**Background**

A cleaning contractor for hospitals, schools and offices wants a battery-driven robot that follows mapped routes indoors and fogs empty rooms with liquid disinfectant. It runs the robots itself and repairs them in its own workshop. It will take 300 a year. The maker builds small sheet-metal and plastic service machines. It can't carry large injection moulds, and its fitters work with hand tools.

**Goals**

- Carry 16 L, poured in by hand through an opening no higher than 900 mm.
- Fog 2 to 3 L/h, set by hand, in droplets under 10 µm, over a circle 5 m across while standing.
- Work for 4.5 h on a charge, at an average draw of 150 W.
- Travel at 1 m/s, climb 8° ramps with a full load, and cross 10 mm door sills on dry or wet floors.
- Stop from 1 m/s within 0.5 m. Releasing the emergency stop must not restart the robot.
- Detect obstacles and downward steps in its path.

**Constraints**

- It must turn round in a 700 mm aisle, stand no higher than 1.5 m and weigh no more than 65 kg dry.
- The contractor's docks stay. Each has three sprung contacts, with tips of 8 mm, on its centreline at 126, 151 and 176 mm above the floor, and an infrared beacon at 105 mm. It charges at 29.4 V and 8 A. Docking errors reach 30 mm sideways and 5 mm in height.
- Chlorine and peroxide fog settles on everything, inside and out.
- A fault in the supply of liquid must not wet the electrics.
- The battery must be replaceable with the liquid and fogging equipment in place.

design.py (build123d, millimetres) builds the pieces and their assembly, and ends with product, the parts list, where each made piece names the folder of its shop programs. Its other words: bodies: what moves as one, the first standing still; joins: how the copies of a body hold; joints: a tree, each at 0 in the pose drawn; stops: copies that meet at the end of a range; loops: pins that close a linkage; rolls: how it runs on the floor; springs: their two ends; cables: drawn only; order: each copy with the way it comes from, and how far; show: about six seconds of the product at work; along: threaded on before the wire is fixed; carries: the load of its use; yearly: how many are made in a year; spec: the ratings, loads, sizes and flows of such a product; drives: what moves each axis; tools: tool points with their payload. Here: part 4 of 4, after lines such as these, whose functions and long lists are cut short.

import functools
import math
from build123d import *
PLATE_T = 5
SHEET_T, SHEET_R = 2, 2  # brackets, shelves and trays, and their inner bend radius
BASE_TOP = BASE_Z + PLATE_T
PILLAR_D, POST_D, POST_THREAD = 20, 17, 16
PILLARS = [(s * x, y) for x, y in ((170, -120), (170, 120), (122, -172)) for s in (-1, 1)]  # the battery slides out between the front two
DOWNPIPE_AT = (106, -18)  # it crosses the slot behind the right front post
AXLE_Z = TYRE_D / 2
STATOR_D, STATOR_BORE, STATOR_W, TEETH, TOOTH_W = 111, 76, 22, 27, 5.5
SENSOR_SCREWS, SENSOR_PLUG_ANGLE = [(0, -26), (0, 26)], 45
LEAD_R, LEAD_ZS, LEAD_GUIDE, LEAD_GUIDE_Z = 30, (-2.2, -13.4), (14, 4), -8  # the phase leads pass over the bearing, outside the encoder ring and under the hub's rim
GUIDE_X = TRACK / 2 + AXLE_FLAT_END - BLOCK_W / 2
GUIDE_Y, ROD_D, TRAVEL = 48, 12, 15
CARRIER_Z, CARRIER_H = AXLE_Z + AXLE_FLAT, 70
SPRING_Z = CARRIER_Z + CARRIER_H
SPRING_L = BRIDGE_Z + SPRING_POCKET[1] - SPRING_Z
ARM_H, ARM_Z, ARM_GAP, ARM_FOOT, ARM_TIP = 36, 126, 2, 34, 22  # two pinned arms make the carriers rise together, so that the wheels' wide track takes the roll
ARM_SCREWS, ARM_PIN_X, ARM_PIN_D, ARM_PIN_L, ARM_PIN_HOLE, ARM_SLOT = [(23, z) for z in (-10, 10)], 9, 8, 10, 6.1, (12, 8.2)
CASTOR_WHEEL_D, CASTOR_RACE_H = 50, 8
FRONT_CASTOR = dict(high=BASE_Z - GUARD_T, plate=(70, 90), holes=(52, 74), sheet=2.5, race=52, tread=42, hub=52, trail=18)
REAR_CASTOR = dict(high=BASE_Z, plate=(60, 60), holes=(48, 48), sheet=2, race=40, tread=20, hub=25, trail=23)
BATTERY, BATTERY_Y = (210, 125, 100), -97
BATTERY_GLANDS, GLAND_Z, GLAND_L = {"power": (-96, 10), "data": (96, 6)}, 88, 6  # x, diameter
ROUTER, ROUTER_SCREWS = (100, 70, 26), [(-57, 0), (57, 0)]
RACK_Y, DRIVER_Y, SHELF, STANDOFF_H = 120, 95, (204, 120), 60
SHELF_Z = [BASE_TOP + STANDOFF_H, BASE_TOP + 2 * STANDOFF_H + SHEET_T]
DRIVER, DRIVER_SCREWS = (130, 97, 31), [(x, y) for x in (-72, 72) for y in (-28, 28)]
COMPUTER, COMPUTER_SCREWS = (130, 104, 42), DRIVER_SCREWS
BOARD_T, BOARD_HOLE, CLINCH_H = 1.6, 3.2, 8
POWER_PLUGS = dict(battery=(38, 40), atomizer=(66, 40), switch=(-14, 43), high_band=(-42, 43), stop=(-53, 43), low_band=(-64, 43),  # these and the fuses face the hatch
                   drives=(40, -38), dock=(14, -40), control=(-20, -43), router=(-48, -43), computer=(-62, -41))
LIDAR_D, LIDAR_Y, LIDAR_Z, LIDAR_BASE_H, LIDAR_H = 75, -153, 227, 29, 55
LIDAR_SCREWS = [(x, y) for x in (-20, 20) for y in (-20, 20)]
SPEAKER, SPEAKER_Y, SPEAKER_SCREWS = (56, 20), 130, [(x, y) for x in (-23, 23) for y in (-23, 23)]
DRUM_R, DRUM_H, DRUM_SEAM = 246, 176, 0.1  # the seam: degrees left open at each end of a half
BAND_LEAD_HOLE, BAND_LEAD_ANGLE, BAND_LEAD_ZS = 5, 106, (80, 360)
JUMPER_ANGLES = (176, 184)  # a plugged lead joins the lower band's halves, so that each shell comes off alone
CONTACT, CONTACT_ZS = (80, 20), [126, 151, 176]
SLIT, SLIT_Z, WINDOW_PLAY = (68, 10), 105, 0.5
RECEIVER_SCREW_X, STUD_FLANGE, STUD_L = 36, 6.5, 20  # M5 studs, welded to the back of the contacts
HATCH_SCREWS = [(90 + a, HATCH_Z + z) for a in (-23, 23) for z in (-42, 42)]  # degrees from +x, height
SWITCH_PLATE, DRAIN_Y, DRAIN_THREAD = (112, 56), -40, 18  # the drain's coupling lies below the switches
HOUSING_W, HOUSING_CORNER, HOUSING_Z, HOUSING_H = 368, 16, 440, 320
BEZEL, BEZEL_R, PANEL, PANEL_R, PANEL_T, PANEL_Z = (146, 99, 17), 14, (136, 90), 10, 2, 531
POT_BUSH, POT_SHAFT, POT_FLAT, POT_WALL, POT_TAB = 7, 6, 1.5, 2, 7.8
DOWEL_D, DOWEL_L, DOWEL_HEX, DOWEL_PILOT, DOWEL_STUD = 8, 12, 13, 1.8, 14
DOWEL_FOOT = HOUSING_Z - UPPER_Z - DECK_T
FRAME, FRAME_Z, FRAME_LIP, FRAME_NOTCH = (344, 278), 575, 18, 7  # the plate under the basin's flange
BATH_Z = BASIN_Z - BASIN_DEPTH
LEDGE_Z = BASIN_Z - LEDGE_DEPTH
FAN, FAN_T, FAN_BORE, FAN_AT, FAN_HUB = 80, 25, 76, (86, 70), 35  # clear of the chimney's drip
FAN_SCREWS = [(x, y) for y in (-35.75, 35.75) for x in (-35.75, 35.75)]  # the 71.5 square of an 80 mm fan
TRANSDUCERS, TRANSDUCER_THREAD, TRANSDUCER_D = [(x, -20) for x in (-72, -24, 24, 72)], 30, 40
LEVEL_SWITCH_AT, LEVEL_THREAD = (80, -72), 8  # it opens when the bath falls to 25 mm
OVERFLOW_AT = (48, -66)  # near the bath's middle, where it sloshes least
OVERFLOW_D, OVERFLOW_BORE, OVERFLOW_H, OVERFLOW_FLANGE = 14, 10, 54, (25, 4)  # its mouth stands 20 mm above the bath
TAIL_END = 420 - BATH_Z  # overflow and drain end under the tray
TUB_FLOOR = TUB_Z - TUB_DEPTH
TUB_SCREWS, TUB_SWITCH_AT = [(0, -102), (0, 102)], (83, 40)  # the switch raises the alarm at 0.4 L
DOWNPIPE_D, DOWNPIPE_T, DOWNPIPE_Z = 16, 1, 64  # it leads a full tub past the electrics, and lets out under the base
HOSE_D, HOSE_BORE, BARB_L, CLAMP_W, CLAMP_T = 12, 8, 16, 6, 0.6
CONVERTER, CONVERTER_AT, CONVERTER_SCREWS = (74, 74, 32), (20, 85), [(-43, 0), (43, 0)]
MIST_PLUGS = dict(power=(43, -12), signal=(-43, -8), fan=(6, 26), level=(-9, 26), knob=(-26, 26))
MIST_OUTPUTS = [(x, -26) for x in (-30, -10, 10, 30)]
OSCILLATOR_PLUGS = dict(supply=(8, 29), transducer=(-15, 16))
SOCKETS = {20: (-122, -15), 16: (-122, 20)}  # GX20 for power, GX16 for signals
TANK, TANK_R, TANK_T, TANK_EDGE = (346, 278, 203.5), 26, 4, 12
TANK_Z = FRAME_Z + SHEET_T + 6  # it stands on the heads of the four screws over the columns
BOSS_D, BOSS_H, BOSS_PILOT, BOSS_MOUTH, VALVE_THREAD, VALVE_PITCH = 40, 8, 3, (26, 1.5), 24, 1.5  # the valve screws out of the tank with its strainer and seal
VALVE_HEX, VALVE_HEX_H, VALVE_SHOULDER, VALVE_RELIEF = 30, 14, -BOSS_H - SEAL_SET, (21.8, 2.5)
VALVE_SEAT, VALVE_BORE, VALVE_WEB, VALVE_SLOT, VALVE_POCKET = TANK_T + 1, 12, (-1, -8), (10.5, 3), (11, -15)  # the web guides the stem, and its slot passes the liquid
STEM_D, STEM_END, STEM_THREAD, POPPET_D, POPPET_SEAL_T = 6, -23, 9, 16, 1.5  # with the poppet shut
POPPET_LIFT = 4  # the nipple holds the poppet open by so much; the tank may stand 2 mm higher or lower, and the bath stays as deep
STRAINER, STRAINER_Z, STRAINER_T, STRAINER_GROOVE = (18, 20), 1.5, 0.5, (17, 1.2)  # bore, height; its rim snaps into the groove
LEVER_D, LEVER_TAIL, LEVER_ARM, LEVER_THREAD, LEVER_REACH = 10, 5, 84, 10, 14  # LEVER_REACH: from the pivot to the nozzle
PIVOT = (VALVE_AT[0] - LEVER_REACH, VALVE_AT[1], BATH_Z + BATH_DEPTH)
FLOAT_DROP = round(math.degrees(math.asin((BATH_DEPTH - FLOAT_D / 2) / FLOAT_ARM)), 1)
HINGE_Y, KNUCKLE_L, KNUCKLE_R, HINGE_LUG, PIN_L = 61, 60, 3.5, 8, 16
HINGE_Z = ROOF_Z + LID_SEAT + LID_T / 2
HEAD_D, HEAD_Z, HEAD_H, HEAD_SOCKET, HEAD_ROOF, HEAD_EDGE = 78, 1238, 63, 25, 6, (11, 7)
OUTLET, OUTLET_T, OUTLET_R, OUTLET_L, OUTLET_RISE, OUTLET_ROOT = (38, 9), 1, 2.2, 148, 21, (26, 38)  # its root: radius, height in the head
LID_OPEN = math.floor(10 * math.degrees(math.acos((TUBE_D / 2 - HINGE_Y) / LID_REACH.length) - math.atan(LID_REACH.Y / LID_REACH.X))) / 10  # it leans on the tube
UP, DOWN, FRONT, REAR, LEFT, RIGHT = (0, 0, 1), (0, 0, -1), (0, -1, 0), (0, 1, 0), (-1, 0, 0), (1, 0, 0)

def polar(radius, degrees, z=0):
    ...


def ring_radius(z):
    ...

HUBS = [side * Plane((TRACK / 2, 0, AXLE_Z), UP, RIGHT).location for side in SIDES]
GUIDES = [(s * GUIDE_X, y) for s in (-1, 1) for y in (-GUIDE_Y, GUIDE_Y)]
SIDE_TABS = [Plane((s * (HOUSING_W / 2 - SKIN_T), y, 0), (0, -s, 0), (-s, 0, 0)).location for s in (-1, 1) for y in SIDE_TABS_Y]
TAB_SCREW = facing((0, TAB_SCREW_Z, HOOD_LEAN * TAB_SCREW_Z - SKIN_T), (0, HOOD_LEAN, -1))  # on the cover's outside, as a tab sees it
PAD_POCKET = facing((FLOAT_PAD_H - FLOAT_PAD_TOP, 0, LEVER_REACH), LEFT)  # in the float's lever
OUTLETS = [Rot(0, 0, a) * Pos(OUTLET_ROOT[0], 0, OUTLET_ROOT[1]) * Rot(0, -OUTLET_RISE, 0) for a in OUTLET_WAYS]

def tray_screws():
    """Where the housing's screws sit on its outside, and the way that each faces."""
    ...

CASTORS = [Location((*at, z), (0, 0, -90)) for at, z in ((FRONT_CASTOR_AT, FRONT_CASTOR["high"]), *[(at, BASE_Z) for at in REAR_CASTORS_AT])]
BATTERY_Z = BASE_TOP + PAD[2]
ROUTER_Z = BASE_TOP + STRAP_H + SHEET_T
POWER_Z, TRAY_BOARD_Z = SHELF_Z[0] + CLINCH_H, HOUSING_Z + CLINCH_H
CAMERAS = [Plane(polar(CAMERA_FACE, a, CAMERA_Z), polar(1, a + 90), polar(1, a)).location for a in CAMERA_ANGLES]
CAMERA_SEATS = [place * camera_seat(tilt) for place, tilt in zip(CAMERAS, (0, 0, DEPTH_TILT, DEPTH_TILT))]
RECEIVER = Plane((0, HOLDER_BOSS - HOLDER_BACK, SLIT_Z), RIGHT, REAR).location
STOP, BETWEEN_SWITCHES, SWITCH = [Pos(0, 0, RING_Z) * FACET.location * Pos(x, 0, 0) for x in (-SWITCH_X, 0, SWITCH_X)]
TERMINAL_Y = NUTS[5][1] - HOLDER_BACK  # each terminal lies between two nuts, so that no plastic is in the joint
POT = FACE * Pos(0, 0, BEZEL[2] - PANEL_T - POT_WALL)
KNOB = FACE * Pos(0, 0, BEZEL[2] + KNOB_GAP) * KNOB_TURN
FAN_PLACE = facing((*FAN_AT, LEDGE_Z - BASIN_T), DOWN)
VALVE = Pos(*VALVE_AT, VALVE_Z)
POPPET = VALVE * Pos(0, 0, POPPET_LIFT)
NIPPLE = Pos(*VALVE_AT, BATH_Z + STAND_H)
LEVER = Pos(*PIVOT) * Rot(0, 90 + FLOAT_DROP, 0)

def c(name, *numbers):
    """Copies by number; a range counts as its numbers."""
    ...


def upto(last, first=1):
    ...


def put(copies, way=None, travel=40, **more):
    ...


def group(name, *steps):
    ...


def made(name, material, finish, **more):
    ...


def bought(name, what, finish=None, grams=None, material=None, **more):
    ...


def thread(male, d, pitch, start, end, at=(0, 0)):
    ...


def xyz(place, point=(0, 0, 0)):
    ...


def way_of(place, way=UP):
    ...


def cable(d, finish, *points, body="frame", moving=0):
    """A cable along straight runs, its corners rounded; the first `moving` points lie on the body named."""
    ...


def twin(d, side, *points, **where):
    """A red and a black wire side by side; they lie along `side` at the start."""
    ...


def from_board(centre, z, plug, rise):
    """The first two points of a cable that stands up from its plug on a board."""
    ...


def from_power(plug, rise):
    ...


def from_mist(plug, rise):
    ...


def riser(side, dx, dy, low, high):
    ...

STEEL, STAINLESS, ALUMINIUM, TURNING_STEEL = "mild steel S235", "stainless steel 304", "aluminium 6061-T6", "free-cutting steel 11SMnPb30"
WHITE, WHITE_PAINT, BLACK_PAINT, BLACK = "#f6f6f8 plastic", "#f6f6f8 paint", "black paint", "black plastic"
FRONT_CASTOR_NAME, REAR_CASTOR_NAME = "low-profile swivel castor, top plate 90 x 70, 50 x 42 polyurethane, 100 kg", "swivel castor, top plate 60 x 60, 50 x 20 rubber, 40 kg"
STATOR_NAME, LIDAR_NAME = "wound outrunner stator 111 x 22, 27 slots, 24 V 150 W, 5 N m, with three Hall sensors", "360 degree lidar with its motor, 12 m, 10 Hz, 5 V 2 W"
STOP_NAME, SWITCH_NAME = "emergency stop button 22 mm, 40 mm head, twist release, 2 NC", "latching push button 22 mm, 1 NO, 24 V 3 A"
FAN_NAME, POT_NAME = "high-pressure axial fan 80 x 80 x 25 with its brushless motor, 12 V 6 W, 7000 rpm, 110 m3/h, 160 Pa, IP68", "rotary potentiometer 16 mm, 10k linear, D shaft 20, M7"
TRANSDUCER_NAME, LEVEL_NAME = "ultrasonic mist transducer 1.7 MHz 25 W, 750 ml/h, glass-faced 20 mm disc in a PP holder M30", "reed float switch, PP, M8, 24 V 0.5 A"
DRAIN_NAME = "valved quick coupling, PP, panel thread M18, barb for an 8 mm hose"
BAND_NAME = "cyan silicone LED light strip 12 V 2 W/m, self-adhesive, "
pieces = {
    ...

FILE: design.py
    **made("Anti-roll arm", STEEL, "zinc steel", folder="anti_roll_arm"), **made("Lead guide", "PA12", "white plastic"),
    **made("Axle", "steel C45", "blackened steel"), **made("Stator hub", ALUMINIUM, "aluminium"), **made("Wheel rim", ALUMINIUM, "black anodised aluminium"),
    **made("Motor cover", ALUMINIUM, "black anodised aluminium"), **made("Tyre", "rubber NR", "black rubber"),
    **made("Front shell", "ABS", WHITE), **made("Rear shell", "ABS", WHITE), **made("Hatch", "ABS", WHITE), **made("Drum rim", "ABS", WHITE), **made("Shoulder", "ABS", WHITE),
    **made("Cover lug", "ABS", WHITE), **made("Front lug", "ABS", WHITE), **made("Hatch lug", "ABS", WHITE), **made("Switch plate", "ABS", WHITE),
    **made("Contact holder", "PA12", WHITE), **made("Charging contact", "brass C260", "#858487 nickel"), **made("Docking window", "acrylic", BLACK),
    **made("Camera bezel", "PA12", WHITE_PAINT), **made("Depth bezel", "PA12", WHITE_PAINT),
    **made("Camera ring", ALUMINIUM, "black anodised aluminium"), **made("Camera window", "acrylic", "#343436 plastic"),
    **made("Power board", "FR4", "green plastic"), **made("Mist board", "FR4", "green plastic"), **made("Oscillator board", "FR4", "green plastic"),
    **made("Atomizer tray", "aluminium 5052-H32", "black anodised aluminium"), **made("Basin frame", STAINLESS, "stainless steel"), **made("Column", ALUMINIUM, "black anodised aluminium"),
    **made("Dowel", "stainless steel 303", "stainless steel", threads=[thread(True, 6, 1, DOWEL_FOOT + DOWEL_PILOT + 2, DOWEL_FOOT + DOWEL_STUD)]),
    **made("Basin", "PVC", "grey plastic"), **made("Baffle", "PP", "#d8d8d0 plastic"), **made("Basin gasket", "foam", "dark grey foam"), **made("Neck gasket", "foam", "dark grey foam"),
    **made("Valve stand", "PVC", "grey plastic"), **made("Float lever", "PVC", "grey plastic", threads=[thread(True, 6, 1, LEVER_ARM + 2, LEVER_ARM + LEVER_THREAD)]),
    **made("Fan curb", "PVC", "grey plastic"), **made("Overflow pipe", "PVC", "grey plastic"), **made("Catch tub", "PVC", "grey plastic"), **made("Downpipe", "PVC", BLACK),
    **made("Filter frame", "ABS", WHITE), **made("Air filter", "foam", "dark grey foam"), **made("Shoulder seal", "foam", "white foam"), **made("Lid gasket", "foam", "dark grey foam"),
    **made("Tank pad", "foam", "dark grey foam", folder="battery_pad"),
    **made("Housing", "ABS", WHITE), **made("Housing back", "ABS", WHITE), **made("Cover tab", "ABS", WHITE), **made("Air grille", "ABS", WHITE),
    **made("Level window", "acrylic", "#0a0a0c plastic"), **made("Panel bezel", "PA12", "#d4d4d8 paint"), **made("Knob panel", "acrylic", "#18181a plastic"), **made("Knob", ALUMINIUM, "black anodised aluminium"),
    **made("Tank", "HDPE", "#e8e8e0 plastic"), **made("Valve boss", "HDPE", "#e8e8e0 plastic", threads=[thread(False, VALVE_THREAD, VALVE_PITCH, BOSS_MOUTH[1] - BOSS_H, BOSS_PILOT)]),
    **made("Valve body", "PVC", "grey plastic", threads=[thread(True, VALVE_THREAD, VALVE_PITCH, VALVE_SHOULDER + VALVE_RELIEF[1], STRAINER_Z)]),
    **made("Poppet", "stainless steel 316", "stainless steel"), **made("Valve spring", STAINLESS, "stainless steel"), **made("Valve nipple", "PVC", "grey plastic"),
    **made("Top cover", "ABS", WHITE), **made("Fill neck", "PA12", WHITE_PAINT), **made("Fill lid", "PA12", WHITE_PAINT),
    **made("Collar", "PVC", WHITE), **made("Mist tube", "PVC", WHITE), **made("Head", "PVC", WHITE), **made("Outlet", "PVC", "#e4e4e6 plastic", inside="#202020 plastic"),

    **bought("Base screw", "ISO7380 M6x16", "blackened steel"), **bought("Axle cap screw", "ISO4762 M6x35"),
    **bought("Front castor screw", "ISO7380 M5x12", "blackened steel"), **bought("Rear castor screw", "ISO7380 M5x8", "blackened steel"),
    **bought("Clinch nut", "CLINCH M4"), **bought("Tray nut", "CLINCH M3", "stainless steel"), **bought("Drum rim screw", "ISO7380 M3x8", "stainless steel"),
    **bought("Bridge screw", "ISO4762 M6x16"), **bought("Sensor screw", "ISO7380 M3x8"), **bought("Motor cover screw", "ISO7380 M4x12"), **bought("Shelf screw", "ISO7380 M6x10"),
    **bought("Board screw", "ISO7380 M3x6"), **bought("Bracket screw", "ISO7380 M4x6"), **bought("Battery screw", "ISO7380 M4x6", "blackened steel"), **bought("Lidar screw", "ISO7380 M3x6"),
    **bought("Top plate screw", "ISO10642 M6x16", "blackened steel"), **bought("Deck screw", "ISO7380 M6x16", "blackened steel"), **bought("Speaker screw", "ISO7380 M3x5"),
    **bought("Shell pin", "ISO7380 M5x16", "blackened steel"), **bought("Lug screw", "TAPPING 4.2x16"), **bought("Hatch screw", "TAPPING 4.2x16"), **bought("Receiver screw", "TAPPING 2.9x9.5"), **bought("Camera screw", "TAPPING 2.2x6.5"),
    **bought("Basin screw", "ISO4762 M6x12", "stainless steel"), **bought("Fan screw", "ISO7380 M4x25", "stainless steel"), **bought("Fan nut", "ISO10511 M4", "stainless steel"),
    **bought("Housing screw", "ISO7380 M3x10", "stainless steel"), **bought("Grille screw", "TAPPING 2.9x9.5", "stainless steel"), **bought("Tray screw", "ISO7380 M6x10", "stainless steel"),
    **bought("Top cover screw", "ISO7380 M3x6", "stainless steel"), **bought("Tab insert", "INSERT M3x4"), **bought("Transistor screw", "ISO7380 M3x8", "stainless steel"),
    **bought("Arm screw", "ISO7380 M6x16"), **bought("Arm nut", "ISO4032 M6"), **bought("Lid magnet", "MAGNET 5x2"),
    **bought("Poppet bolt", "ISO4017 M4x8", "stainless steel"), **bought("Nipple screw", "ISO7380 M3x10", "stainless steel"), **bought("Tub screw", "ISO7380 M4x8", "stainless steel"),
    **bought("Poppet washer", "large washer ISO7093 M4, 12 x 1, A4", "stainless steel", 0.8, "stainless steel 316"),
    **bought("Arm pin", "shoulder screw 8 x 10, M6, ISO 7379, 12.9", "blackened steel", 11.1, "alloy steel 12.9", threads=[thread(True, 6, 1, -2.6, -11)]),
    **bought("Knob screw", "ISO4026 M4x12"), **bought("Board standoff", "STANDOFF M3x8"), **bought("Contact nut", "ISO4032 M5"),
    **bought("Float pin", "grooved pin ISO 8745 3 x 24, A4", "stainless steel", 1.3, "stainless steel 316"),  # drawn without its grooves
    **bought("Lid pin", "ISO2338 3x16", "stainless steel"), **bought("Nipple O-ring", "ORING 15x1.8", "black rubber", material="rubber FKM"),
    **bought("Collar seal", "lip seal 55 x 63 x 5, FKM, lip 0.8", "black rubber", 4.5, "rubber FKM"), **bought("Cover O-ring", "ORING 124x1", "black rubber", material="rubber NBR"),
    **bought("Wheel bearing inner ring", "BEARING 6003"), **bought("Wheel bearing outer ring", "BEARING 6003"),
    **bought("Contact stud", "brass weld stud M5 x 20, ISO 13918 PT", "nickel", 3.4, "brass", threads=[thread(True, 5, 0.8, 2, STUD_L)]),
    **bought("Stator key", "parallel key DIN 6885 A 5 x 5 x 10", "steel", 1.8, "steel C45"),
    **bought("Shelf standoff", "male-female hexagon standoff M6 x 60 + 10, 10 across flats, brass", "brass", 43, "brass", threads=[thread(True, 6, 1, -1.5, -10), thread(False, 6, 1, STANDOFF_H, STANDOFF_H - 12)]),
    **bought("Rack standoff", "female-female hexagon standoff M6 x 60, 10 across flats, brass", "brass", 39, "brass", threads=[thread(False, 6, 1, 0, 12), thread(False, 6, 1, STANDOFF_H, STANDOFF_H - 12)]),
    **bought("Deck standoff", "male-female hexagon standoff M6 x 15 + 10, 10 across flats, brass", "brass", 10.7, "brass", threads=[thread(True, 6, 1, -1.5, -10), thread(False, 6, 1, DOWEL_FOOT, DOWEL_FOOT - 12)]),
    **bought("Lead sleeve", "flanged rubber cable sleeve for an 8 mm bore and a 6 mm cable", "black rubber", 0.4, "rubber NBR"),
    **bought("Slot grommet", "oval silicone grommet sleeve for a 10 x 7 slot, 8 long", "black rubber", 0.2, "silicone"),
    **bought("Guide bush", "stainless linear ball bush 12 x 21 x 30, a wiper seal at each end, 410 N", "stainless steel", 32, "stainless steel 420"),
    **bought("Bump stop", "rubber buffer 30 x 40, M8 stud", "black rubber", 48, "rubber NR", threads=[thread(True, 8, 1.25, 0, 12)]),
    **bought("Plate grommet", "soft snap-in cable bush for a 20 mm hole, bore 16, 5 mm panel", "black rubber", 1.5, "TPE"),
    **bought("Deck grommet", "soft snap-in cable bush for a 20 mm hole, bore 16, 3 mm panel", "black rubber", 1.3, "TPE"),
    **bought("Axle seal", "rotary shaft seal 17 x 30 x 7, type A, nbr", "black rubber", 7.4, "rubber"),
    **bought("Front castor plate", FRONT_CASTOR_NAME, "blackened steel", 170, "steel"), **bought("Front castor fork", FRONT_CASTOR_NAME, "blackened steel", 180, "steel"),
    **bought("Front castor wheel", FRONT_CASTOR_NAME, "black rubber", 85, "polyurethane"),
    **bought("Rear castor plate", REAR_CASTOR_NAME, "blackened steel", 86, "steel"), **bought("Rear castor fork", REAR_CASTOR_NAME, "blackened steel", 93, "steel"),
    **bought("Rear castor wheel", REAR_CASTOR_NAME, "black rubber", 33, "rubber"),
    **bought("Stator core", STATOR_NAME, "steel", 560, "electrical steel"), **bought("Stator winding", STATOR_NAME, "copper", 260, "copper"),
    **bought("Magnet ring", "outrunner rotor ring 124 x 25, 30 neodymium magnets on a steel back", "nickel", 410, "steel"),
    **bought("Hall and encoder board", "sensor board with Hall inputs and a 1024-line magnetic encoder head, 5 V", "green plastic", 14, "FR4"),
    **bought("Encoder ring", "multipole magnetic encoder ring 52 x 44 x 5, 64 poles", "dark grey plastic", 11, "bonded ferrite"),
    **bought("Battery", "lithium-ion battery pack 7S 24 V 35 Ah with protection board (BMS) and thermistor, 49 cells 21700", "#2456a8 plastic", 4800, "ABS"),
    **bought("Motor driver", "dual brushless hub motor servo driver, 24 V, 15 A a channel, CAN, latching quick-stop input with a set ramp, shorts the windings when its supply drops", "black anodised aluminium", 430, "aluminium"),
    **bought("Computer", "fanless navigation computer with motion controller and inertial sensor, 12 V 15 W", "aluminium", 750, "aluminium"),
    **bought("Router", "Wi-Fi router, 12 V 3 W", "dark grey plastic", 180, "ABS"),
    **bought("Mist converter", "potted step-up converter, 18 to 32 V in, 36 V 5 A out, 95 % efficient, IP67", "aluminium", 290, "aluminium"),
    **bought("Oscillator transistor", "NPN power transistor 2SC4153, 120 V 7 A 30 MHz, insulated TO-220F", BLACK, 2, "epoxy"),
    **bought("Lidar base", LIDAR_NAME, BLACK, 130, "ABS", threads=[thread(False, 3, 0.5, 0, 6, at) for at in LIDAR_SCREWS]), **bought("Lidar head", LIDAR_NAME, BLACK, 70, "ABS"),
    **bought("Speaker", "loudspeaker 56 x 56, 8 ohm, 2 W", BLACK, 55, "steel"), **bought("Camera", "USB camera module 34 x 34, M12 lens, 5 V 1 W", BLACK, 14, "FR4"),
    **bought("Depth camera", "USB time-of-flight depth camera module 34 x 34, 70 x 60 degrees, 0.15 to 4 m, 5 V 2 W", BLACK, 15, "FR4"),
    **bought("Dock receiver", "infrared docking receiver module, three eyes, 5 V", "green plastic", 6, "FR4"),
    **bought("Ring terminal", "insulated ring terminal M5, 2.5 mm2", "blue plastic", 1.6, "copper"),
    **bought("Lower light band", BAND_NAME + "14 x 2.5 x 775", "#74cde2 plastic", 35, "silicone"), **bought("Upper light band", BAND_NAME + "15 x 2.5 x 1570", "#74cde2 plastic", 75, "silicone"),
    **bought("Emergency stop body", STOP_NAME, "yellow plastic", 14, "pa6", threads=[thread(True, 22, 1.5, -13, -0.5)]), **bought("Emergency stop head", STOP_NAME, "red plastic", 14, "pa6"),
    **bought("Emergency stop nut", STOP_NAME, "grey plastic", 4, "pa6", threads=[thread(False, 22, 1.5, -8, -2)]), **bought("Emergency stop contacts", STOP_NAME, "grey plastic", 28, "pa6"),
    **bought("Power switch", SWITCH_NAME, "stainless steel", 32, "stainless steel", threads=[thread(True, 22, 1, -22, -0.5)]),
    **bought("Power switch nut", SWITCH_NAME, "nickel", 5, "brass", threads=[thread(False, 22, 1, 0, 4)]),
    **{name: piece for kind, d, what in (("Power", 20, "GX20, 2 pins, 10 A"), ("Signal", 16, "GX16, 4 pins, 5 A")) for name, piece in {
        **bought(kind + " socket", "keyed panel socket " + what, "nickel", d, "zinc", threads=[thread(True, d, 1, 0, 9), thread(True, d, 1, -8, -2)]),
        **bought(kind + " socket nut", "keyed panel socket " + what, "nickel", 3, "brass", threads=[thread(False, d, 1, 0, 3)]),
        **bought(kind + " plug", "keyed cable plug " + what, "nickel", 1.5 * d, "zinc", threads=[thread(False, d, 1, -8, -3)])}.items()},
    **bought("Transducer", TRANSDUCER_NAME, "grey plastic", 24, "PP", threads=[thread(True, TRANSDUCER_THREAD, 1.5, -15, 0)]),
    **bought("Transducer seal", "flat seal 30.5 x 42 x 2.5, FKM", "black rubber", 3, "rubber FKM"),
    **bought("Transducer nut", TRANSDUCER_NAME, "grey plastic", 3, "PP", threads=[thread(False, TRANSDUCER_THREAD, 1.5, 0, 6)]),
    **bought("Level switch", LEVEL_NAME, "white plastic", 9, "PP", threads=[thread(True, LEVEL_THREAD, 1.25, -13, 0)]),
    **bought("Level switch seal", "flat seal 8.5 x 16 x 2.5, FKM", "black rubber", 0.7, "rubber FKM"),
    **bought("Level switch nut", LEVEL_NAME, "white plastic", 0.5, "PP", threads=[thread(False, LEVEL_THREAD, 1.25, 0, 5)]),
    **bought("Float", "hollow ball float 40 mm, PP, M6 socket", "white plastic", 14, "PP", threads=[thread(False, 6, 1, LEVER_ARM, LEVER_ARM + LEVER_THREAD + 1)]),
    **bought("Poppet seal", "flat seal 5 x 16 x 1.5, FKM", "black rubber", 0.5, "rubber FKM"), **bought("Valve seal", "flat seal 24 x 30 x 2.5, FKM", "black rubber", 1.2, "rubber FKM"),
    **bought("Float pad", "float valve seat plug 6.3 x 4, FKM", "black rubber", 0.2, "rubber FKM"),
    **bought("Duckbill valve", "slip-on duckbill valve for a 14 mm spigot, opens at 5 mbar", "white rubber", 2, "silicone"),
    **bought("Strainer", "thimble strainer 19 x 20, 0.25 mm mesh of stainless steel 316 in a push-on rim of rubber FKM", "stainless steel", 1.5, "stainless steel 316", flexible=True),
    **bought("Drain coupling", DRAIN_NAME, "white plastic", 9, "PP", threads=[thread(True, DRAIN_THREAD, 1.5, -14, -0.5)]),
    **bought("Drain coupling nut", DRAIN_NAME, "white plastic", 1, "PP", threads=[thread(False, DRAIN_THREAD, 1.5, 0, 4)]),
    **bought("Drain hose", "silicone hose 8 x 12", "white rubber", 33, "silicone", tube=HOSE_D), **bought("Hose clamp", "ear clamp for a 12 mm hose, stainless steel", "stainless steel", 1.5, "stainless steel"),
    **bought("Fan frame", FAN_NAME, BLACK, 44, "pbt"), **bought("Fan rotor", FAN_NAME, "dark grey plastic", 30, "pbt"),
    **bought("Potentiometer body", POT_NAME, "zinc steel", 6.5, "steel", threads=[thread(True, POT_BUSH, 0.75, 1, 7)]), **bought("Potentiometer shaft", POT_NAME, "aluminium", 1.6, "aluminium"),
    **bought("Potentiometer nut", POT_NAME, "nickel", 0.8, "brass", threads=[thread(False, POT_BUSH, 0.75, POT_WALL, POT_WALL + 2.5)]),
}
pieces["Column"]["threads"] = [thread(False, 6, 1, 0, POST_THREAD), thread(False, 6, 1, FRAME_Z - HOUSING_Z - SHEET_T, FRAME_Z - HOUSING_Z - SHEET_T - POST_THREAD)]

DRIVER_FRONT, DRIVER_BACK, DRIVER_PORT_Z = DRIVER_Y - DRIVER[1] / 2 + 4, DRIVER_Y + DRIVER[1] / 2 - 4, BASE_TOP + 14
bodies, joins, joints, stops, drives, springs, drive_steps, motor_cables = {"frame": c("Base plate")}, [], [], [], [], [], [], []

for n, side, s in ((1, "left", -1), (2, "right", 1)):
    outward, inward, hub = (s, 0, 0), (-s, 0, 0), HUBS[n - 1]
    outer, inner, rods = 2 * n - 1, 2 * n, (2 * n - 1, 2 * n)
    bushes, cap_screws, cover_screws = c("Guide bush", *rods) + c("Guide bush", *[r + 4 for r in rods]), c("Axle cap screw", upto(4 * n, 4 * n - 3)), c("Motor cover screw", upto(6 * n, 6 * n - 5))
    bodies[f"{side} carrier"] = ([f"{name}-{n}" for name in ("Wheel carrier", "Axle cap", "Axle", "Lead sleeve", "Stator key", "Stator hub", "Stator core", "Stator winding", "Hall and encoder board",
                                                                  "Slot grommet", "Lead guide", "Anti-roll arm")]
                                 + bushes + cap_screws + c("Arm screw", *rods) + c("Sensor screw", *rods) + c("Wheel bearing inner ring", outer, inner))
    bodies[f"{side} wheel"] = [f"{name}-{n}" for name in ("Wheel rim", "Tyre", "Magnet ring", "Motor cover", "Cover O-ring", "Axle seal", "Encoder ring")] + cover_screws + c("Wheel bearing outer ring", outer, inner)
    joins += [[bush, f"Wheel carrier-{n}", "glue"] for bush in bushes] + [[f"{name}-{n}", f"Axle-{n}", "press"] for name in ("Lead sleeve", "Slot grommet")]
    joins += [[f"Wheel bearing inner ring-{k}", f"Axle-{n}", "press"] for k in (outer, inner)]  # a push fit, as these rings stand still under the load
    joins += [[f"{a}-{n}", f"{b}-{n}", how] for a, b, how in (("Stator hub", "Axle", "glue"), ("Stator core", "Stator hub", "glue"), ("Magnet ring", "Wheel rim", "glue"), ("Tyre", "Wheel rim", "glue"),
                                                              ("Axle seal", "Motor cover", "press"), ("Encoder ring", "Motor cover", "glue"), ("Lead guide", "Stator hub", "glue"))]
    joins += [[f"Wheel bearing outer ring-{outer}", f"Wheel rim-{n}", "press"], [f"Wheel bearing outer ring-{inner}", f"Motor cover-{n}", "press"]]
    joints += [{"name": f"{side} suspension", "type": "slide", "on": "frame", "moves": f"{side} carrier", "at": [s * GUIDE_X, 0, CARRIER_Z], "axis": UP, "range": [-TRAVEL, TRAVEL]},  # below 0 in dips only
               {"name": f"{side} wheel", "type": "hinge", "on": f"{side} carrier", "moves": f"{side} wheel", "at": xyz(hub), "axis": RIGHT}]
    stops += [{"joint": f"{side} suspension", "at": TRAVEL, "between": [f"Wheel carrier-{n}", f"Bump stop-{n}"]},
              {"joint": f"{side} suspension", "at": -TRAVEL, "between": [f"Wheel carrier-{n}", f"Stop washer-{outer}"]}]
    drives += [{"joint": f"{side} wheel", "by": [f"Stator core-{n}", f"Magnet ring-{n}"], "rated": 5, "peak": 12, "speed": 675, "brake": False}]  # direct drive, 1 m/s
    springs += [{"copy": f"Suspension spring-{r}", "from": [f"{side} carrier", [*GUIDES[r - 1], SPRING_Z]], "to": ["frame", [*GUIDES[r - 1], SPRING_Z + SPRING_L]]} for r in rods]
    drive_steps += [
        group(f"{side} rotor", put(c("Wheel rim", n)), put(c("Wheel bearing outer ring", outer) + c("Wheel bearing inner ring", outer), inward, 60), put(c("Magnet ring", n), inward, 50), put(c("Tyre", n), inward, 60)),
        group(f"{side} motor cover", put(c("Motor cover", n)), put(c("Wheel bearing outer ring", inner) + c("Wheel bearing inner ring", inner), outward, 20), put(c("Axle seal", n), inward, 20),
              put(c("Encoder ring", n), outward, 20), put(c("Cover O-ring", n), outward, 20)),
        group(f"{side} hub motor", put(c("Axle", n)), put(c("Stator key", n) + c("Slot grommet", n), UP, 20), put(c("Stator hub", n), outward, 50), put(c("Stator core", n) + c("Stator winding", n), inward, 100),
              put(c("Hall and encoder board", n), inward, 90), put(c("Sensor screw", *rods), inward, 30), put(c("Lead guide", n), inward, 20), put([f"@{side} motor cover"], inward, 80),
              put([f"@{side} rotor"], outward, 70),  # three long studs in the rim run in the cover's holes and keep the magnets off the teeth, until the screws replace them
              put(cover_screws, inward, 20), put(c("Lead sleeve", n), inward, 20)),
        group(f"{side} drive", put(c("Wheel carrier", n)), put(bushes[:2], UP), put(bushes[2:], DOWN), put([f"@{side} hub motor"], outward, 60), put(c("Axle cap", n), DOWN, 30), put(cap_screws, DOWN, 45)),
        put([f"@{side} drive"], UP, 260), put(c("Suspension spring", *rods), UP, 90),
        group(f"{side} bridge", put(c("Spring bridge", n)), put(c("Bump stop", n), DOWN, 20)), put([f"@{side} bridge"], UP, 70), put(c("Bridge screw", *rods), UP, 30),
        put(c("Base screw", *[r + len(PILLARS) for r in rods]), DOWN),  # last, once the carrier has aligned its rods
        put(c("Anti-roll arm", n), UP, 120), put(c("Arm screw", *rods), inward, 30)]
    motor_cables += [  # through the axle, then in a loop that follows the suspension
        cable(6, "black rubber", xyz(hub, (0, 0, -3)), (s * 96, 0, AXLE_Z), (s * 96, 34, 140), (s * 48, 24, 140), (s * 48, 24, DRIVER_PORT_Z), (s * 48, DRIVER_FRONT, DRIVER_PORT_Z),
              body=f"{side} carrier", moving=2),
        *twin(1.2, REAR, *[xyz(hub, p) for p in ((0, 0, -12), (0, 0, 0.5), (13, 0, 0.5), polar(19, SENSOR_PLUG_ANGLE, 0.5), polar(24, SENSOR_PLUG_ANGLE, 0.5))], body=f"{side} carrier", moving=5),
        *[cable(1.6, colour, *[xyz(hub, (x, y, z)) for x, z in ((0, -12), (0, LEAD_ZS[0]), (LEAD_R, LEAD_ZS[0]), (LEAD_R, LEAD_ZS[1]), (STATOR_BORE / 2 + 6, LEAD_ZS[1]))], body=f"{side} carrier", moving=5)
          for y, colour in ((-1.7, "yellow rubber"), (0, "green rubber"), (1.7, "blue rubber"))]]
bodies["right carrier"] += c("Arm pin") + c("Arm nut")
loops = [{"between": ["left carrier", "right carrier"], "type": "slot", "at": [ARM_PIN_X, -(ARM_GAP + PLATE_T) / 2, ARM_Z], "axis": REAR, "along": RIGHT}]

for name, kind, n, place, size in (("front", "Front", 1, CASTORS[0], FRONT_CASTOR), ("left", "Rear", 1, CASTORS[1], REAR_CASTOR), ("right", "Rear", 2, CASTORS[2], REAR_CASTOR)):
    bodies[f"{name} castor fork"], bodies[f"{name} castor wheel"] = c(f"{kind} castor fork", n), c(f"{kind} castor wheel", n)
    joints += [{"name": f"{name} castor swivel", "type": "hinge", "on": "frame", "moves": f"{name} castor fork", "at": xyz(place), "axis": UP},
               {"name": f"{name} castor wheel", "type": "hinge", "on": f"{name} castor fork", "moves": f"{name} castor wheel", "at": xyz(place, (-size["trail"], 0, CASTOR_WHEEL_D / 2 - size["high"])), "axis": RIGHT}]

bodies |= {"lidar head": c("Lidar head"), "fan rotor": c("Fan rotor"), "knob": c("Knob") + c("Knob screw") + c("Potentiometer shaft"), "stop button": c("Emergency stop head"),
           "lid": c("Fill lid") + c("Lid pin", 1, 2) + c("Lid gasket") + c("Lid magnet", 3, 4), "float": c("Float lever") + c("Float") + c("Float pad"),
           "poppet": c("Poppet") + c("Poppet seal") + c("Poppet washer") + c("Poppet bolt")}
POPPET_ROOM = VALVE_POCKET[1] - STEM_END - POPPET_LIFT
joints += [
    {"name": "lidar", "type": "hinge", "on": "frame", "moves": "lidar head", "at": [0, LIDAR_Y, LIDAR_Z + LIDAR_BASE_H], "axis": UP},
    {"name": "fan", "type": "hinge", "on": "frame", "moves": "fan rotor", "at": xyz(FAN_PLACE), "axis": UP},
    {"name": "mist knob", "type": "hinge", "on": "frame", "moves": "knob", "at": xyz(POT), "axis": REAR, "range": [-130, 170]},
    {"name": "emergency stop", "type": "slide", "on": "frame", "moves": "stop button", "at": xyz(STOP), "axis": way_of(STOP, DOWN), "range": [0, 5]},  # it latches, and a twist frees it
    {"name": "fill lid", "type": "hinge", "on": "frame", "moves": "lid", "at": [0, HINGE_Y, HINGE_Z], "axis": RIGHT, "range": [0, LID_OPEN], "holds_by": "hand"},
    {"name": "float", "type": "hinge", "on": "frame", "moves": "float", "at": PIVOT, "axis": REAR, "range": [-FLOAT_DROP, 0], "holds_by": "load"},  # up as the bath fills
    {"name": "valve", "type": "slide", "on": "frame", "moves": "poppet", "at": xyz(VALVE), "axis": UP, "range": [0, POPPET_ROOM]}]  # open, on the nipple; its spring shuts it as the tank is lifted
stops += [{"joint": "fill lid", "at": 0, "between": ["Fill lid-1", "Fill neck-1"]}, {"joint": "fill lid", "at": LID_OPEN, "between": ["Fill lid-1", "Mist tube-1"]},
          {"joint": "float", "at": 0, "between": ["Float-1", "Basin-1"]}, {"joint": "float", "at": -FLOAT_DROP, "between": ["Float pad-1", "Valve nipple-1"]},
          {"joint": "valve", "at": 0, "between": ["Poppet bolt-1", "Valve nipple-1"]}, {"joint": "valve", "at": POPPET_ROOM, "between": ["Poppet washer-1", "Valve body-1"]}]
drives += [{"joint": "lidar", "by": ["Lidar base-1", "Lidar head-1"], "rated": 0.01, "peak": 0.02, "speed": 3600, "brake": False},
           {"joint": "fan", "by": ["Fan frame-1", "Fan rotor-1"], "rated": 0.005, "peak": 0.008, "speed": 42000, "brake": False}]
springs += [{"copy": "Valve spring-1", "from": ["poppet", xyz(POPPET, (0, 0, STEM_END))], "to": ["frame", xyz(VALVE, (0, 0, VALVE_WEB[1]))]}]


def joined(how, base, *copies):
    return [[copy, base, how] for some in copies for copy in some]


BEZELS, CAMERA_MODULES = c("Camera bezel", 1, 2) + c("Depth bezel", 1, 2), c("Camera", 1, 2) + c("Depth camera", 1, 2)

# Glue is solvent cement between ABS or PVC pieces, retaining compound in the hub motors and the carriers, and adhesive tape or acrylic glue elsewhere.
# Screws in tapped metal are set with medium thread locker. Clinch nuts and standoffs are drawn without their knurls
joins += [
    *joined("press", "Battery cover-1", c("Clinch nut", 1, 2)), *joined("press", "Shelf-2", c("Clinch nut", upto(6, 3))), *joined("press", "Atomizer tray-1", c("Tray nut", upto(12)), c("Clinch nut", 7, 8)),
    *joined("press", "Shelf-1", c("Board standoff", upto(6))), *joined("press", "Atomizer tray-1", c("Board standoff", upto(18, 7))),
    *joined("glue", "Battery-1", c("Battery pad", upto(4))), *joined("glue", "Base plate-1", c("Stop washer", upto(4))),
    *joined("rests", "Base plate-1", c("Front lug", upto(4))),  # on their pins, under the rim
    *joined("glue", "Front shell-1", c("Front lug", upto(4)), c("Contact holder"), c("Lower light band")), *joined("glue", "Contact holder-1", c("Docking window")),
    *joined("glue", "Rear shell-1", c("Cover lug", upto(3)), c("Hatch lug", upto(4)), c("Lower light band", 2)),
    *[[f"Contact stud-{k}", f"Charging contact-{k}", "weld"] for k in upto(3)],
    *joined("glue", "Shoulder-1", c("Cover lug", upto(9, 4)), c("Upper light band"), BEZELS, c("Switch plate")),
    *[join for k, bezel in enumerate(BEZELS, 1) for join in joined("glue", bezel, c("Camera ring", k), c("Camera window", k))],
    *joined("snap", "Top plate-1", c("Plate grommet", upto(4))), *joined("snap", "Deck-1", c("Deck grommet", upto(4))),
    *joined("glue", "Overflow pipe-2", c("Downpipe"), c("Catch tub")), ["Duckbill valve-1", "Overflow pipe-1", "press"],
    *[[f"Oscillator transistor-{k}", f"Oscillator board-{k}", "solder"] for k in upto(4)],
    *joined("press", "Drain hose-1", c("Valve stand"), c("Drain coupling")), *joined("clamp", "Drain hose-1", c("Hose clamp", 1, 2)),
    *joined("glue", "Basin-1", c("Basin frame"), c("Valve stand"), c("Overflow pipe"), c("Fan curb"), c("Basin gasket")),
    ["Float pin-1", "Valve stand-1", "press"], ["Float pad-1", "Float lever-1", "press"], ["Valve boss-1", "Tank-1", "weld"], ["Strainer-1", "Valve body-1", "snap"],
    *joined("glue", "Housing-1", c("Housing back"), c("Cover tab", upto(6)), c("Level window"), c("Panel bezel"), c("Shoulder seal")), ["Knob panel-1", "Panel bezel-1", "glue"],
    ["Filter frame-1", "Housing back-1", "glue"], *[[f"Tab insert-{k}", f"Cover tab-{k + 2}", "press"] for k in upto(4)],
    ["Tank-1", "Basin gasket-1", "rests"],  # it sinks in until it stands on the four screw heads
    *joined("glue", "Top cover-1", c("Fill neck"), c("Neck gasket"), c("Tank pad", 1, 2)), *joined("glue", "Fill neck-1", c("Lid magnet", 1, 2)),
    *joined("glue", "Fill lid-1", c("Lid pin", 1, 2), c("Lid gasket"), c("Lid magnet", 3, 4)),
    ["Collar-1", "Top cover-1", "rests"], *joined("glue", "Mist tube-1", c("Collar"), c("Head")), *joined("glue", "Head-1", c("Outlet", upto(4)))]

FACET_OUT, FACET_IN = way_of(STOP), way_of(STOP, DOWN)
order = [
    put(c("Base plate")), put(c("Pillar", upto(6)) + c("Guide rod", upto(4)) + c("Rack standoff", upto(4)), UP), put(c("Base screw", upto(6), upto(14, 11)), DOWN),
    put(c("Shell pin", upto(4)), DOWN), put(c("Battery screw", 2, 4), UP),  # the battery's cover slides under these two
    put(c("Castor carrier"), DOWN), put(c("Front castor plate") + c("Front castor fork") + c("Front castor wheel"), DOWN), put(c("Front castor screw", upto(4)), DOWN, 70),
    *[put(c("Rear castor plate", k) + c("Rear castor fork", k) + c("Rear castor wheel", k), DOWN) for k in (1, 2)],
    put(c("Rear castor screw", 1, 3, 5, 7), DOWN, 70), put(c("Rear castor screw", 2, 4, 6, 8), path=[[0, 0, -20], [0, 60, 0]]),
    put(c("Stop washer", upto(4)), UP, 180), *drive_steps, put(c("Arm pin"), FRONT), put(c("Arm nut"), REAR),
    put(c("Motor driver"), UP, 180), put(c("Bracket screw", upto(6, 3)), UP),
    group("power shelf", put(c("Shelf", 1)), put(c("Board standoff", upto(6)), DOWN, 15), put(c("Power board"), UP), put(c("Board screw", upto(6)), UP)), put(["@power shelf"], UP, 120),
    group("computer shelf", put(c("Shelf", 2)), put(c("Clinch nut", upto(6, 3)), DOWN, 15), put(c("Computer"), UP, 60), put(c("Bracket screw", upto(10, 7)), UP)),
    put(c("Shelf standoff", upto(4)), UP), put(["@computer shelf"], UP, 60), put(c("Shelf screw", upto(4)), UP),
    group("lidar", put(c("Lidar cradle")), put(c("Lidar base") + c("Lidar head"), UP), put(c("Lidar screw", upto(4)), DOWN)),
    group("top plate", put(c("Top plate")), put(c("Plate grommet", upto(4)), UP, 15), put(c("Slot post", upto(4)), UP), put(c("Deck screw", upto(4)), DOWN), put(["@lidar"], DOWN, 60),
          put(c("Bracket screw", upto(14, 11)), DOWN)),
    put(["@top plate"], UP, 60), put(c("Top plate screw", upto(10)), UP),
    group("battery cover", put(c("Battery cover")), put(c("Clinch nut", 1, 2), DOWN, 15), put(c("Router"), UP), put(c("Bracket screw", 1, 2), UP)),
    group("battery", put(c("Battery")), put(c("Battery pad", 1, 2), DOWN), put(c("Battery pad", 3, 4), UP), put(["@battery cover"], UP, 120)),
    put(["@battery"], path=[[0, -10, 0], [0, 0, 3], [0, -260, 0]]), put(c("Battery screw", 1, 3), UP),
    *[group(f"contact {k}", put(c("Charging contact", k)), put(c("Contact stud", k), REAR, 30)) for k in upto(3)],
    group("front shell", put(c("Front shell")), put(c("Front lug", upto(4)), DOWN), put(c("Contact holder"), REAR), put(c("Docking window"), FRONT), *[put([f"@contact {k}"], FRONT) for k in upto(3)],
          put(c("Contact nut", upto(3)), REAR), put(c("Ring terminal", upto(3)), REAR), put(c("Contact nut", upto(6, 4)), REAR), put(c("Dock receiver"), REAR), put(c("Receiver screw", 1, 2), REAR),
          put(c("Lower light band", 1), FRONT)),
    group("rear shell", put(c("Rear shell")), put(c("Cover lug", upto(3)), DOWN), put(c("Hatch lug", upto(4)), FRONT), put(c("Lower light band", 2), REAR)),
    put(["@front shell"], path=[[0, 0, 14], [0, -260, 0]]), put(["@rear shell"], REAR, 260), put(c("Lug screw", upto(3)), DOWN), put(c("Drum rim"), UP, 60), put(c("Drum rim screw", upto(3)), UP),
    *[group(f"camera {k}", put([bezel]), put(c("Camera ring", k), way_of(place)), put(c("Camera window", k), way_of(place)), put([module], way_of(seat, DOWN)),
            put(c("Camera screw", upto(4 * k, 4 * k - 3)), way_of(seat, DOWN))) for k, (bezel, module, place, seat) in enumerate(zip(BEZELS, CAMERA_MODULES, CAMERAS, CAMERA_SEATS), 1)],
    group("shoulder", put(c("Shoulder")), put(c("Cover lug", upto(9, 4)), DOWN), put(c("Upper light band"), UP, 160), *[put([f"@camera {k}"], way_of(place)) for k, place in enumerate(CAMERAS, 1)],
          put(c("Switch plate"), FACET_IN),
          put(c("Emergency stop body") + c("Emergency stop head"), FACET_OUT), put(c("Emergency stop nut"), FACET_IN), put(c("Emergency stop contacts"), FACET_IN),
          put(c("Power switch"), FACET_OUT, 50), put(c("Power switch nut"), FACET_IN, 50), put(c("Drain coupling"), FACET_OUT), put(c("Drain coupling nut"), FACET_IN)),
    group("upper chassis", put(c("Deck")), put(c("Deck grommet", upto(4)), UP, 15), put(c("Speaker"), UP), put(c("Speaker screw", upto(4)), UP), put(c("Riser", upto(4)), UP),
          put(c("Deck screw", upto(12, 9)), DOWN), put(c("Upper deck"), UP), put(c("Deck standoff", upto(4)), UP), put(["@shoulder"], UP, 170), put(c("Lug screw", upto(9, 4)), DOWN)),
    put(["@upper chassis"], UP), put(c("Deck screw", upto(8, 5)), UP, 220),
    put(c("Hatch"), REAR), *[put(c("Hatch screw", k), polar(1, a)) for k, (a, _) in enumerate(HATCH_SCREWS, 1)],  # once the harness is plugged in behind it
    group("catch tub", put(c("Catch tub")), put(c("Overflow pipe", 2), UP, 140), put(c("Downpipe"), DOWN), put(c("Level switch seal", 2), UP, 70), put(c("Level switch", 2), UP, 90),
          put(c("Level switch nut", 2), DOWN)),
    put(["@catch tub"], UP, 450), put(c("Tub screw", 1, 2), UP, 100),
    group("float", put(c("Float lever")), put(c("Float"), way_of(LEVER), 20), put(c("Float pad"), way_of(LEVER * PAD_POCKET), 10)),
    group("nipple", put(c("Valve nipple")), put(c("Nipple O-ring"), UP, 10)),
    group("float valve", put(c("Valve stand")), put(["@float"], UP), put(c("Float pin"), FRONT), put(["@nipple"], UP), put(c("Nipple screw", 1, 2), UP)),
    group("basin", put(c("Basin")), put(["@float valve"], UP, 170), put(c("Overflow pipe"), UP, 170), put(c("Fan curb"), UP),
          put(c("Transducer seal", upto(4)) + c("Level switch seal"), UP, 100), put(c("Transducer", upto(4)) + c("Level switch"), UP, 100), put(c("Transducer nut", upto(4)) + c("Level switch nut"), DOWN),
          put(c("Fan frame") + c("Fan rotor"), DOWN, 60), put(c("Baffle"), UP), *[put(c("Fan nut", k), (math.copysign(1, x), 0, 0), 20) for k, (x, _) in enumerate(FAN_SCREWS, 1)],
          put(c("Fan screw", upto(4)), UP), put(c("Basin gasket"), UP)),
    group("knob panel", put(c("Panel bezel")), put(c("Potentiometer body") + c("Potentiometer shaft"), REAR), put(c("Potentiometer nut"), FRONT), put(c("Knob panel"), FRONT), put(c("Knob"), FRONT),
          put(c("Knob screw"), way_of(KNOB, REAR), 20)),
    *[group(f"side tab {k}", put(c("Cover tab", k + 2)), put(c("Tab insert", k), way_of(tab * TAB_SCREW), 10)) for k, tab in enumerate(SIDE_TABS, 1)],
    group("housing", put(c("Housing")), put(c("Housing back"), FRONT, 10), put(c("Cover tab", 1, 2) + [f"@side tab {k}" for k in upto(4)], UP), put(c("Level window"), FRONT),
          put(c("Shoulder seal"), DOWN, 70), put(["@knob panel"], FRONT),
          put(c("Filter frame"), REAR), put(c("Air filter"), REAR), put(c("Air grille"), REAR), put(c("Grille screw", upto(4)), REAR)),
    *[group(f"oscillator {k}", put(c("Oscillator board", k)), put(c("Oscillator transistor", k), DOWN, 15)) for k in upto(4)],
    group("atomizer", put(c("Atomizer tray")), *[put(c("Tray nut", k), -Vector(way), 10) for k, (_, way) in enumerate(tray_screws(), 1)],
          put(c("Board standoff", upto(18, 7)) + c("Tray nut", upto(12, 9)) + c("Clinch nut", 7, 8), DOWN, 15), put([f"@oscillator {k}" for k in upto(4)] + c("Mist board") + c("Mist converter"), UP),
          put(c("Board screw", upto(18, 7)) + c("Transistor screw", upto(4)) + c("Bracket screw", 15, 16), UP),
          put(c("Power socket") + c("Signal socket"), DOWN), put(c("Power socket nut") + c("Signal socket nut"), UP), put(c("Column", upto(4)), UP), put(c("Dowel", upto(4)), DOWN),
          put(c("Basin frame"), UP), put(c("Basin screw", upto(4)), UP), put(["@basin"], UP, 170), put(c("Duckbill valve"), DOWN, 20), put(["@housing"], UP, 160),
          *[put(c("Housing screw", k), way) for k, (_, way) in enumerate(tray_screws(), 1)], put(c("Power plug") + c("Signal plug"), DOWN)),
    put(["@atomizer"], UP, 110), put(c("Drain hose"), in_place="threaded"), put(c("Hose clamp", 1, 2), in_place="threaded"),  # hose and plugs are joined while it hangs above the shoulder
    put(c("Tray screw", upto(4)), UP, 340),
    group("poppet", put(c("Poppet")), put(c("Poppet seal"), DOWN, 60)),
    group("valve", put(c("Valve body")), put(["@poppet"], UP, 60), put(c("Valve spring"), DOWN), put(c("Poppet washer"), DOWN), put(c("Poppet bolt"), DOWN), put(c("Strainer"), UP), put(c("Valve seal"), UP)),
    group("tank", put(c("Tank")), put(c("Valve boss"), DOWN), put(["@valve"], DOWN)), put(["@tank"], UP, 250),
    group("lid", put(c("Fill lid")), put(c("Lid gasket") + c("Lid magnet", 3, 4), DOWN, 15)),
    group("top cover", put(c("Top cover")), put(c("Fill neck"), UP), put(c("Lid magnet", 1, 2), UP, 15), put(c("Neck gasket") + c("Tank pad", 1, 2), DOWN), put(["@lid"], UP),
          put(c("Lid pin", 1), LEFT, 20), put(c("Lid pin", 2), RIGHT, 20)),
    put(["@top cover"], UP, 50), *[put(c("Top cover screw", k), way_of(tab * TAB_SCREW), 20) for k, tab in enumerate(SIDE_TABS, 1)],
    group("mast", put(c("Collar")), put(c("Collar seal"), DOWN, 20), put(c("Mist tube"), UP), put(c("Head"), UP), *[put(c("Outlet", k), way_of(p, RIGHT)) for k, p in enumerate(OUTLETS, 1)]),
    put(["@mast"], UP, 120)]

# Supply rails
#   24 V (21 to 29.4 V), 25 A fuse: from the battery to the power board, on 12 AWG wires. The dock charges it at 8 A through two strips and diodes, even when it is flat or switched off;
#     a relay bridges the diodes once the computer has found the dock by the third strip.
#   24 V switched, 3 A fuse: through the power switch to the 12 V converter and the precharge resistor.
#   24 V behind the stop relay, 23 A peak: the motor driver (2 x 8.5 A at 12 N m; 12 AWG) and, through a 10 A fuse and the GX20 plug, the mist converter (6.4 A at 21 V; 1 mm2 or more).
#   36 V regulated, 3.5 A: from the mist converter to the mist board, which feeds the four oscillators (30 W each, each through a 1.5 A fuse) and makes 12 V for the fan (0.5 A) and its timer.
#   12 V regulated, 2.8 A: from the power board to computer, router, both light bands (0.5 A) and the relay coils.
#   5 V, 1.7 A: from the computer to lidar, the four cameras and dock receiver, and from the driver to both sensor boards.
# Loads and inputs
#   Hub motors, Hall sensors and encoders: one cable each through the axle to the motor driver, which the computer commands over CAN. They have no holding brake.
#     The driver ramps every stop at 1.5 m/s2 (0.7 s and 0.33 m from 1 m/s), and the battery takes the energy.
#   Emergency stop, category 1: one NC contact starts the driver's quick stop. The other drops the latch and the stop relay's feed; a capacitor holds the relay for a second more,
#     until the robot stands, and then it cuts off drives and mist. The computer stays on.
#     Twisting the button free starts nothing: latch and driver wait for a reset, which the operator gives through the computer.
#   Lidar, two depth cameras, two side cameras, dock receiver, speaker, router, the battery's BMS, the catch tub's switch: each on a port of the computer.
#     The depth cameras stop the robot at a drop, or at anything that lies under the lidar's plane. The tub's switch stops the mist and calls the operator.
#     The control lead closes the charge relay, resets the latch, and reads the dock's sense strip, the latch and the drives' rail, which shows a welded relay.
#   Fan, knob, the bath's level switch and four oscillator boards: on the mist board, which the computer enables through the GX16 plug. Each oscillator drives one transducer.
# Plugs: on each of these boards, like plugs have like pins
#   Power board: battery XT60 pins, drives XT60 sockets, dock VH 3, atomizer VH 2, power switch Micro-Fit 2, emergency stop XA 2, control XH 7; computer, router and light bands XH 2.
#   Mist board: supply VH 2, signal XH 4, knob XH 3, fan XA 2, level switch PH 2; the oscillators XH 2.
COMPUTER_Z, COMPUTER_FRONT, COMPUTER_BACK = SHELF_Z[1] + SHEET_T, RACK_Y - COMPUTER[1] / 2 + 4, RACK_Y + COMPUTER[1] / 2 - 4


def to_computer(x, y):
    """The last two points of a cable that ends in a port of the computer's front or back."""
    return ((x, y, COMPUTER_Z + 20), (x, COMPUTER_FRONT, COMPUTER_Z + 20)) if y < RACK_Y else ((x, y, COMPUTER_Z + 16), (x, COMPUTER_BACK, COMPUTER_Z + 16))


def band_lead(k, radius):
    return [polar(r, BAND_LEAD_ANGLE, BAND_LEAD_ZS[k]) for r in (radius - 30, radius)]


def to_camera(k):
    return [xyz(CAMERA_SEATS[k], (0, 0, -BOARD_T - reach)) for reach in (40, 5)]


def from_battery(gland, y):
    x, z = BATTERY_GLANDS[gland][0], BATTERY_Z + GLAND_Z
    return (x, BATTERY_Y + BATTERY[1] / 2 + GLAND_L, z), (x, y, z)


def to_converter(x):
    return [(CONVERTER_AT[0] + x, CONVERTER_AT[1] - CONVERTER[1] / 2 + y, HOUSING_Z + SHEET_T + 16) for y in (-16, 4)]


cables = [
    *motor_cables,
    *twin(4.5, LEFT, *from_power("battery", 178), *from_battery("power", 10)[::-1]),
    cable(3, "grey rubber", *from_battery("data", -10), (84, -10, COMPUTER_Z + 20), *to_computer(52, 30)),
    *twin(4.5, RIGHT, *from_power("drives", 172), (22, 22, 172), (22, 22, DRIVER_PORT_Z), (22, DRIVER_FRONT, DRIVER_PORT_Z)),
    *[cable(3, colour, (-22, TERMINAL_Y + 3, z), (-44, TERMINAL_Y + 5, z), (-52, -190, 198), (-74 - 4 * k, -150, 198), (-74 - 4 * k, -25, 198), (10 + 4 * k, 45, 186),
            *from_board((4 * k - 4, RACK_Y), POWER_Z, POWER_PLUGS["dock"], 186)[::-1]) for k, (z, colour) in enumerate(zip(CONTACT_ZS, ("red rubber", "yellow rubber", "black rubber")))],
    cable(3, "grey rubber", xyz(RECEIVER, (20, 0, BOARD_T + 6)), (20, -200, SLIT_Z), (40, -190, 198), (76, -150, 198), (76, -40, 198), *to_computer(36, 20)),
    cable(4, "red rubber", *from_power("computer", 166), (-54, 40, 166), *to_computer(-54, 40)),
    cable(4, "grey rubber", *from_power("control", 166), (6, 30, 166), *to_computer(18, 30)),
    *twin(1.6, RIGHT, *from_power("router", 190), (36, -10, 190), (36, -40, ROUTER_Z + 10), (36, BATTERY_Y + ROUTER[1] / 2 - 4, ROUTER_Z + 10)),
    cable(5, "blue rubber", (0, BATTERY_Y + ROUTER[1] / 2 - 4, ROUTER_Z + 12), (0, -35, ROUTER_Z + 12), *to_computer(0, 20)),
    cable(3.5, "black rubber", (0, LIDAR_Y + LIDAR_D / 2, LIDAR_Z + 9), (0, -90, LIDAR_Z + 9), *to_computer(-22, 20)),
    cable(4, "grey rubber", (-8, DRIVER_BACK, DRIVER_PORT_Z), (-8, 196, DRIVER_PORT_Z), *to_computer(-8, 196)),
    *twin(1.6, RIGHT, *from_power("low_band", 165), (-56, 188, 165), (-52, 188, BAND_LEAD_ZS[0] + 15), *band_lead(0, DRUM_R)),
    *twin(1.6, UP, *[polar(DRUM_R - inset, JUMPER_ANGLES[k], BAND_LEAD_ZS[0]) for k, inset in ((0, 0), (0, 20), (1, 20), (1, 0))]),
    # up through the slot; the atomizer's two leads lie in a loop over the deck, which lets it be lifted 200 mm
    cable(6, "red rubber", *from_power("atomizer", 176), (125, 160, 176), *riser(1, 0, -3, 176, 315), (40, -90, 315), (*SOCKETS[20], 325), (*SOCKETS[20], HOUSING_Z - 42)),
    cable(4, "grey rubber", *to_computer(38, 196)[::-1], (100, 196, 215), *riser(1, 0, 3.5, 215, 326), (30, -75, 326), (*SOCKETS[16], 335), (*SOCKETS[16], HOUSING_Z - 42)),
    *twin(1.8, RIGHT, *from_power("stop", 176), (-120, 160, 176), *riser(-1, 3.5, 2, 176, 345), xyz(STOP, (-5, 0, -80)), xyz(STOP, (-5, 0, -47))),
    *twin(1.4, RIGHT, (-40, DRIVER_BACK, DRIVER_PORT_Z), (-40, 165, DRIVER_PORT_Z), (-115, 165, DRIVER_PORT_Z), *riser(-1, 4, -1.5, DRIVER_PORT_Z, 338), xyz(STOP, (5, 0, -86)), xyz(STOP, (5, 0, -47))),
    *twin(1.8, RIGHT, *from_power("switch", 168), (-116, 152, 168), *riser(-1, 0, -4, 168, 355), xyz(SWITCH, (0, 0, -70)), xyz(SWITCH, (0, 0, -34))),
    *twin(1.6, RIGHT, *from_power("high_band", 186), (-112, 156, 186), *riser(-1, 0, 4.5, 186, 335), *band_lead(1, ring_radius(BAND_LEAD_ZS[1]))),
    cable(3, "black rubber", *to_computer(-52, 188)[::-1], (-110, 188, 215), *riser(-1, -4, -1, 215, 304), (-120, -100, 304), *to_camera(2)),
    cable(3, "black rubber", *to_computer(54, 184)[::-1], (94, 184, 215), *riser(1, -4.8, 2, 215, 309), (60, 50, 309), (-130, 50, 309), *to_camera(0)),
    cable(3, "black rubber", *to_computer(10, 205)[::-1], (108, 205, 224), (156, 110, 224), *riser(1, 5.3, -2.5, 224, 304), (136, 40, 304), *to_camera(1)),
    cable(3, "black rubber", *to_computer(-22, 190)[::-1], (-22, 190, 312), *to_camera(3)),
    *twin(1.2, RIGHT, *to_computer(24, 201)[::-1], (104, 201, 219), *riser(1, 4.8, 2, 219, 335), (*TUB_SWITCH_AT, 335), (*TUB_SWITCH_AT, TUB_FLOOR - 13)),
    *twin(1.2, RIGHT, *to_computer(-36, 196)[::-1], (-116, 196, 215), *riser(-1, -3.8, 3, 215, 305), (-60, SPEAKER_Y, 305), (-16, SPEAKER_Y, 305)),
    # inside the atomizer; the knob's lead has a loop, so that it is plugged in with the housing raised
    *twin(2.4, RIGHT, (*SOCKETS[20], HOUSING_Z + 9), (*SOCKETS[20], 470), (-100, 32, 470), *to_converter(-8)),
    *twin(1.8, RIGHT, *to_converter(-24)[::-1], (-30, 36, 476), *from_mist(MIST_PLUGS["power"], 476)[::-1]),
    cable(3, "grey rubber", *from_mist(MIST_PLUGS["signal"], 478), (*SOCKETS[16], 478), (*SOCKETS[16], HOUSING_Z + 9)),
    *twin(1.4, RIGHT, *from_mist(MIST_PLUGS["fan"], 520), (0, FAN_AT[1], LEDGE_Z - 12), (FAN_AT[0] + 0.2 - FAN / 2, FAN_AT[1], LEDGE_Z - 12)),
    *twin(1.4, RIGHT, *from_mist(MIST_PLUGS["level"], 492), (60, 32, 492), (125, 30, 466), (125, LEVEL_SWITCH_AT[1], 466), (*LEVEL_SWITCH_AT, 466), (*LEVEL_SWITCH_AT, BATH_Z - 13)),
    cable(4, "grey rubber", *from_mist(MIST_PLUGS["knob"], 486), (-145, 60, 486), (-145, -124, 486), (90, -124, 470), (90, -124, PANEL_Z - 28), (0, -128, PANEL_Z - 28), (0, -159.5, PANEL_Z - 28),
          xyz(POT, (0, -17.5, -3.5))),
    *[wire for k, (out, at) in enumerate(zip(MIST_OUTPUTS, TRANSDUCERS))
      for wire in twin(1.8, RIGHT, *from_mist(out, 466 + 3 * k), *from_board(at, TRAY_BOARD_Z, OSCILLATOR_PLUGS["supply"], 466 + 3 * k)[::-1])],
    *[wire for at in TRANSDUCERS for wire in twin(1.6, RIGHT, *from_board(at, TRAY_BOARD_Z, OSCILLATOR_PLUGS["transducer"], 464), (*at, 464), (*at, BATH_Z - 15))]]

product = {
    "name": "Mobile disinfection misting robot",
    "yearly": 300,
    "pieces": pieces, "bodies": bodies, "joins": joins, "joints": joints, "loops": loops, "stops": stops, "drives": drives, "springs": springs, "cables": cables, "order": order,
    "rolls": {"along": FRONT, "wheels": [["left wheel", "Tyre-1"], ["right wheel", "Tyre-2"], ["front castor wheel", "Front castor wheel-1"],
                                         ["left castor wheel", "Rear castor wheel-1"], ["right castor wheel", "Rear castor wheel-2"]]},
    "tools": [{"on": "Tank-1", "at": [0, 0, TANK_Z + TANK[2] / 2], "payload_kg": 16}],
    "carries": [{"on": ["Tank-1"], "newtons": 160}],
    "show": [{"move": {"fill lid": 105}, "seconds": 0.6}, {"move": {"fill lid": 0, "float": -FLOAT_DROP}, "seconds": 0.6},
             {"light": True, "move": {"mist knob": 150, "lidar": 360, "fan": 720}, "seconds": 0.6},
             {"move": {"roll": 300, "lidar": 1080, "fan": 2160}, "seconds": 1},
             {"move": {"roll": 380, "left suspension": 10, "lidar": 1260, "fan": 2520}, "seconds": 0.3},
             {"move": {"roll": 460, "left suspension": 0, "lidar": 1440, "fan": 2880}, "seconds": 0.3},
             {"move": {"roll": 750, "lidar": 2160, "fan": 4320, "float": -5}, "seconds": 1},
             {"move": {"roll": 680, "front castor swivel": 180, "left castor swivel": 180, "right castor swivel": -180, "lidar": 2520, "fan": 5040}, "seconds": 0.5},
             {"move": {"roll": 0, "lidar": 3600, "fan": 7200, "float": -FLOAT_DROP}, "seconds": 1.5}],
    "spec": {"size": [500, 500, 1335], "grams": 55000, "volts": 24, "watts": 150, "run_hours": 4.5,
             "flows": [{"of": "air", "bar": 0.001, "in": [FAN_AT[0] + 18, FAN_AT[1] + 15, LEDGE_Z - 1], "out": xyz(Pos(0, 0, HEAD_Z) * OUTLETS[0], (OUTLET_L - 3, 0, 0)), "bore": 6},
                       {"of": "water", "bar": 0.02, "in": xyz(VALVE, (16, 0, 20)), "out": xyz(NIPPLE, (0, 8, -3)), "open": {"float": 0}, "shut": {"float": -FLOAT_DROP}, "bore": 1},
                       {"of": "water", "bar": 0.001, "in": [*OVERFLOW_AT, BATH_Z + OVERFLOW_H - 2], "out": [*OVERFLOW_AT, BATH_Z + TAIL_END + 2], "bore": 8},
                       {"of": "water", "bar": 0.001, "in": [*DOWNPIPE_AT, TUB_FLOOR + OVERFLOW_H - 2], "out": [*DOWNPIPE_AT, DOWNPIPE_Z + 2], "bore": 8}]},
}
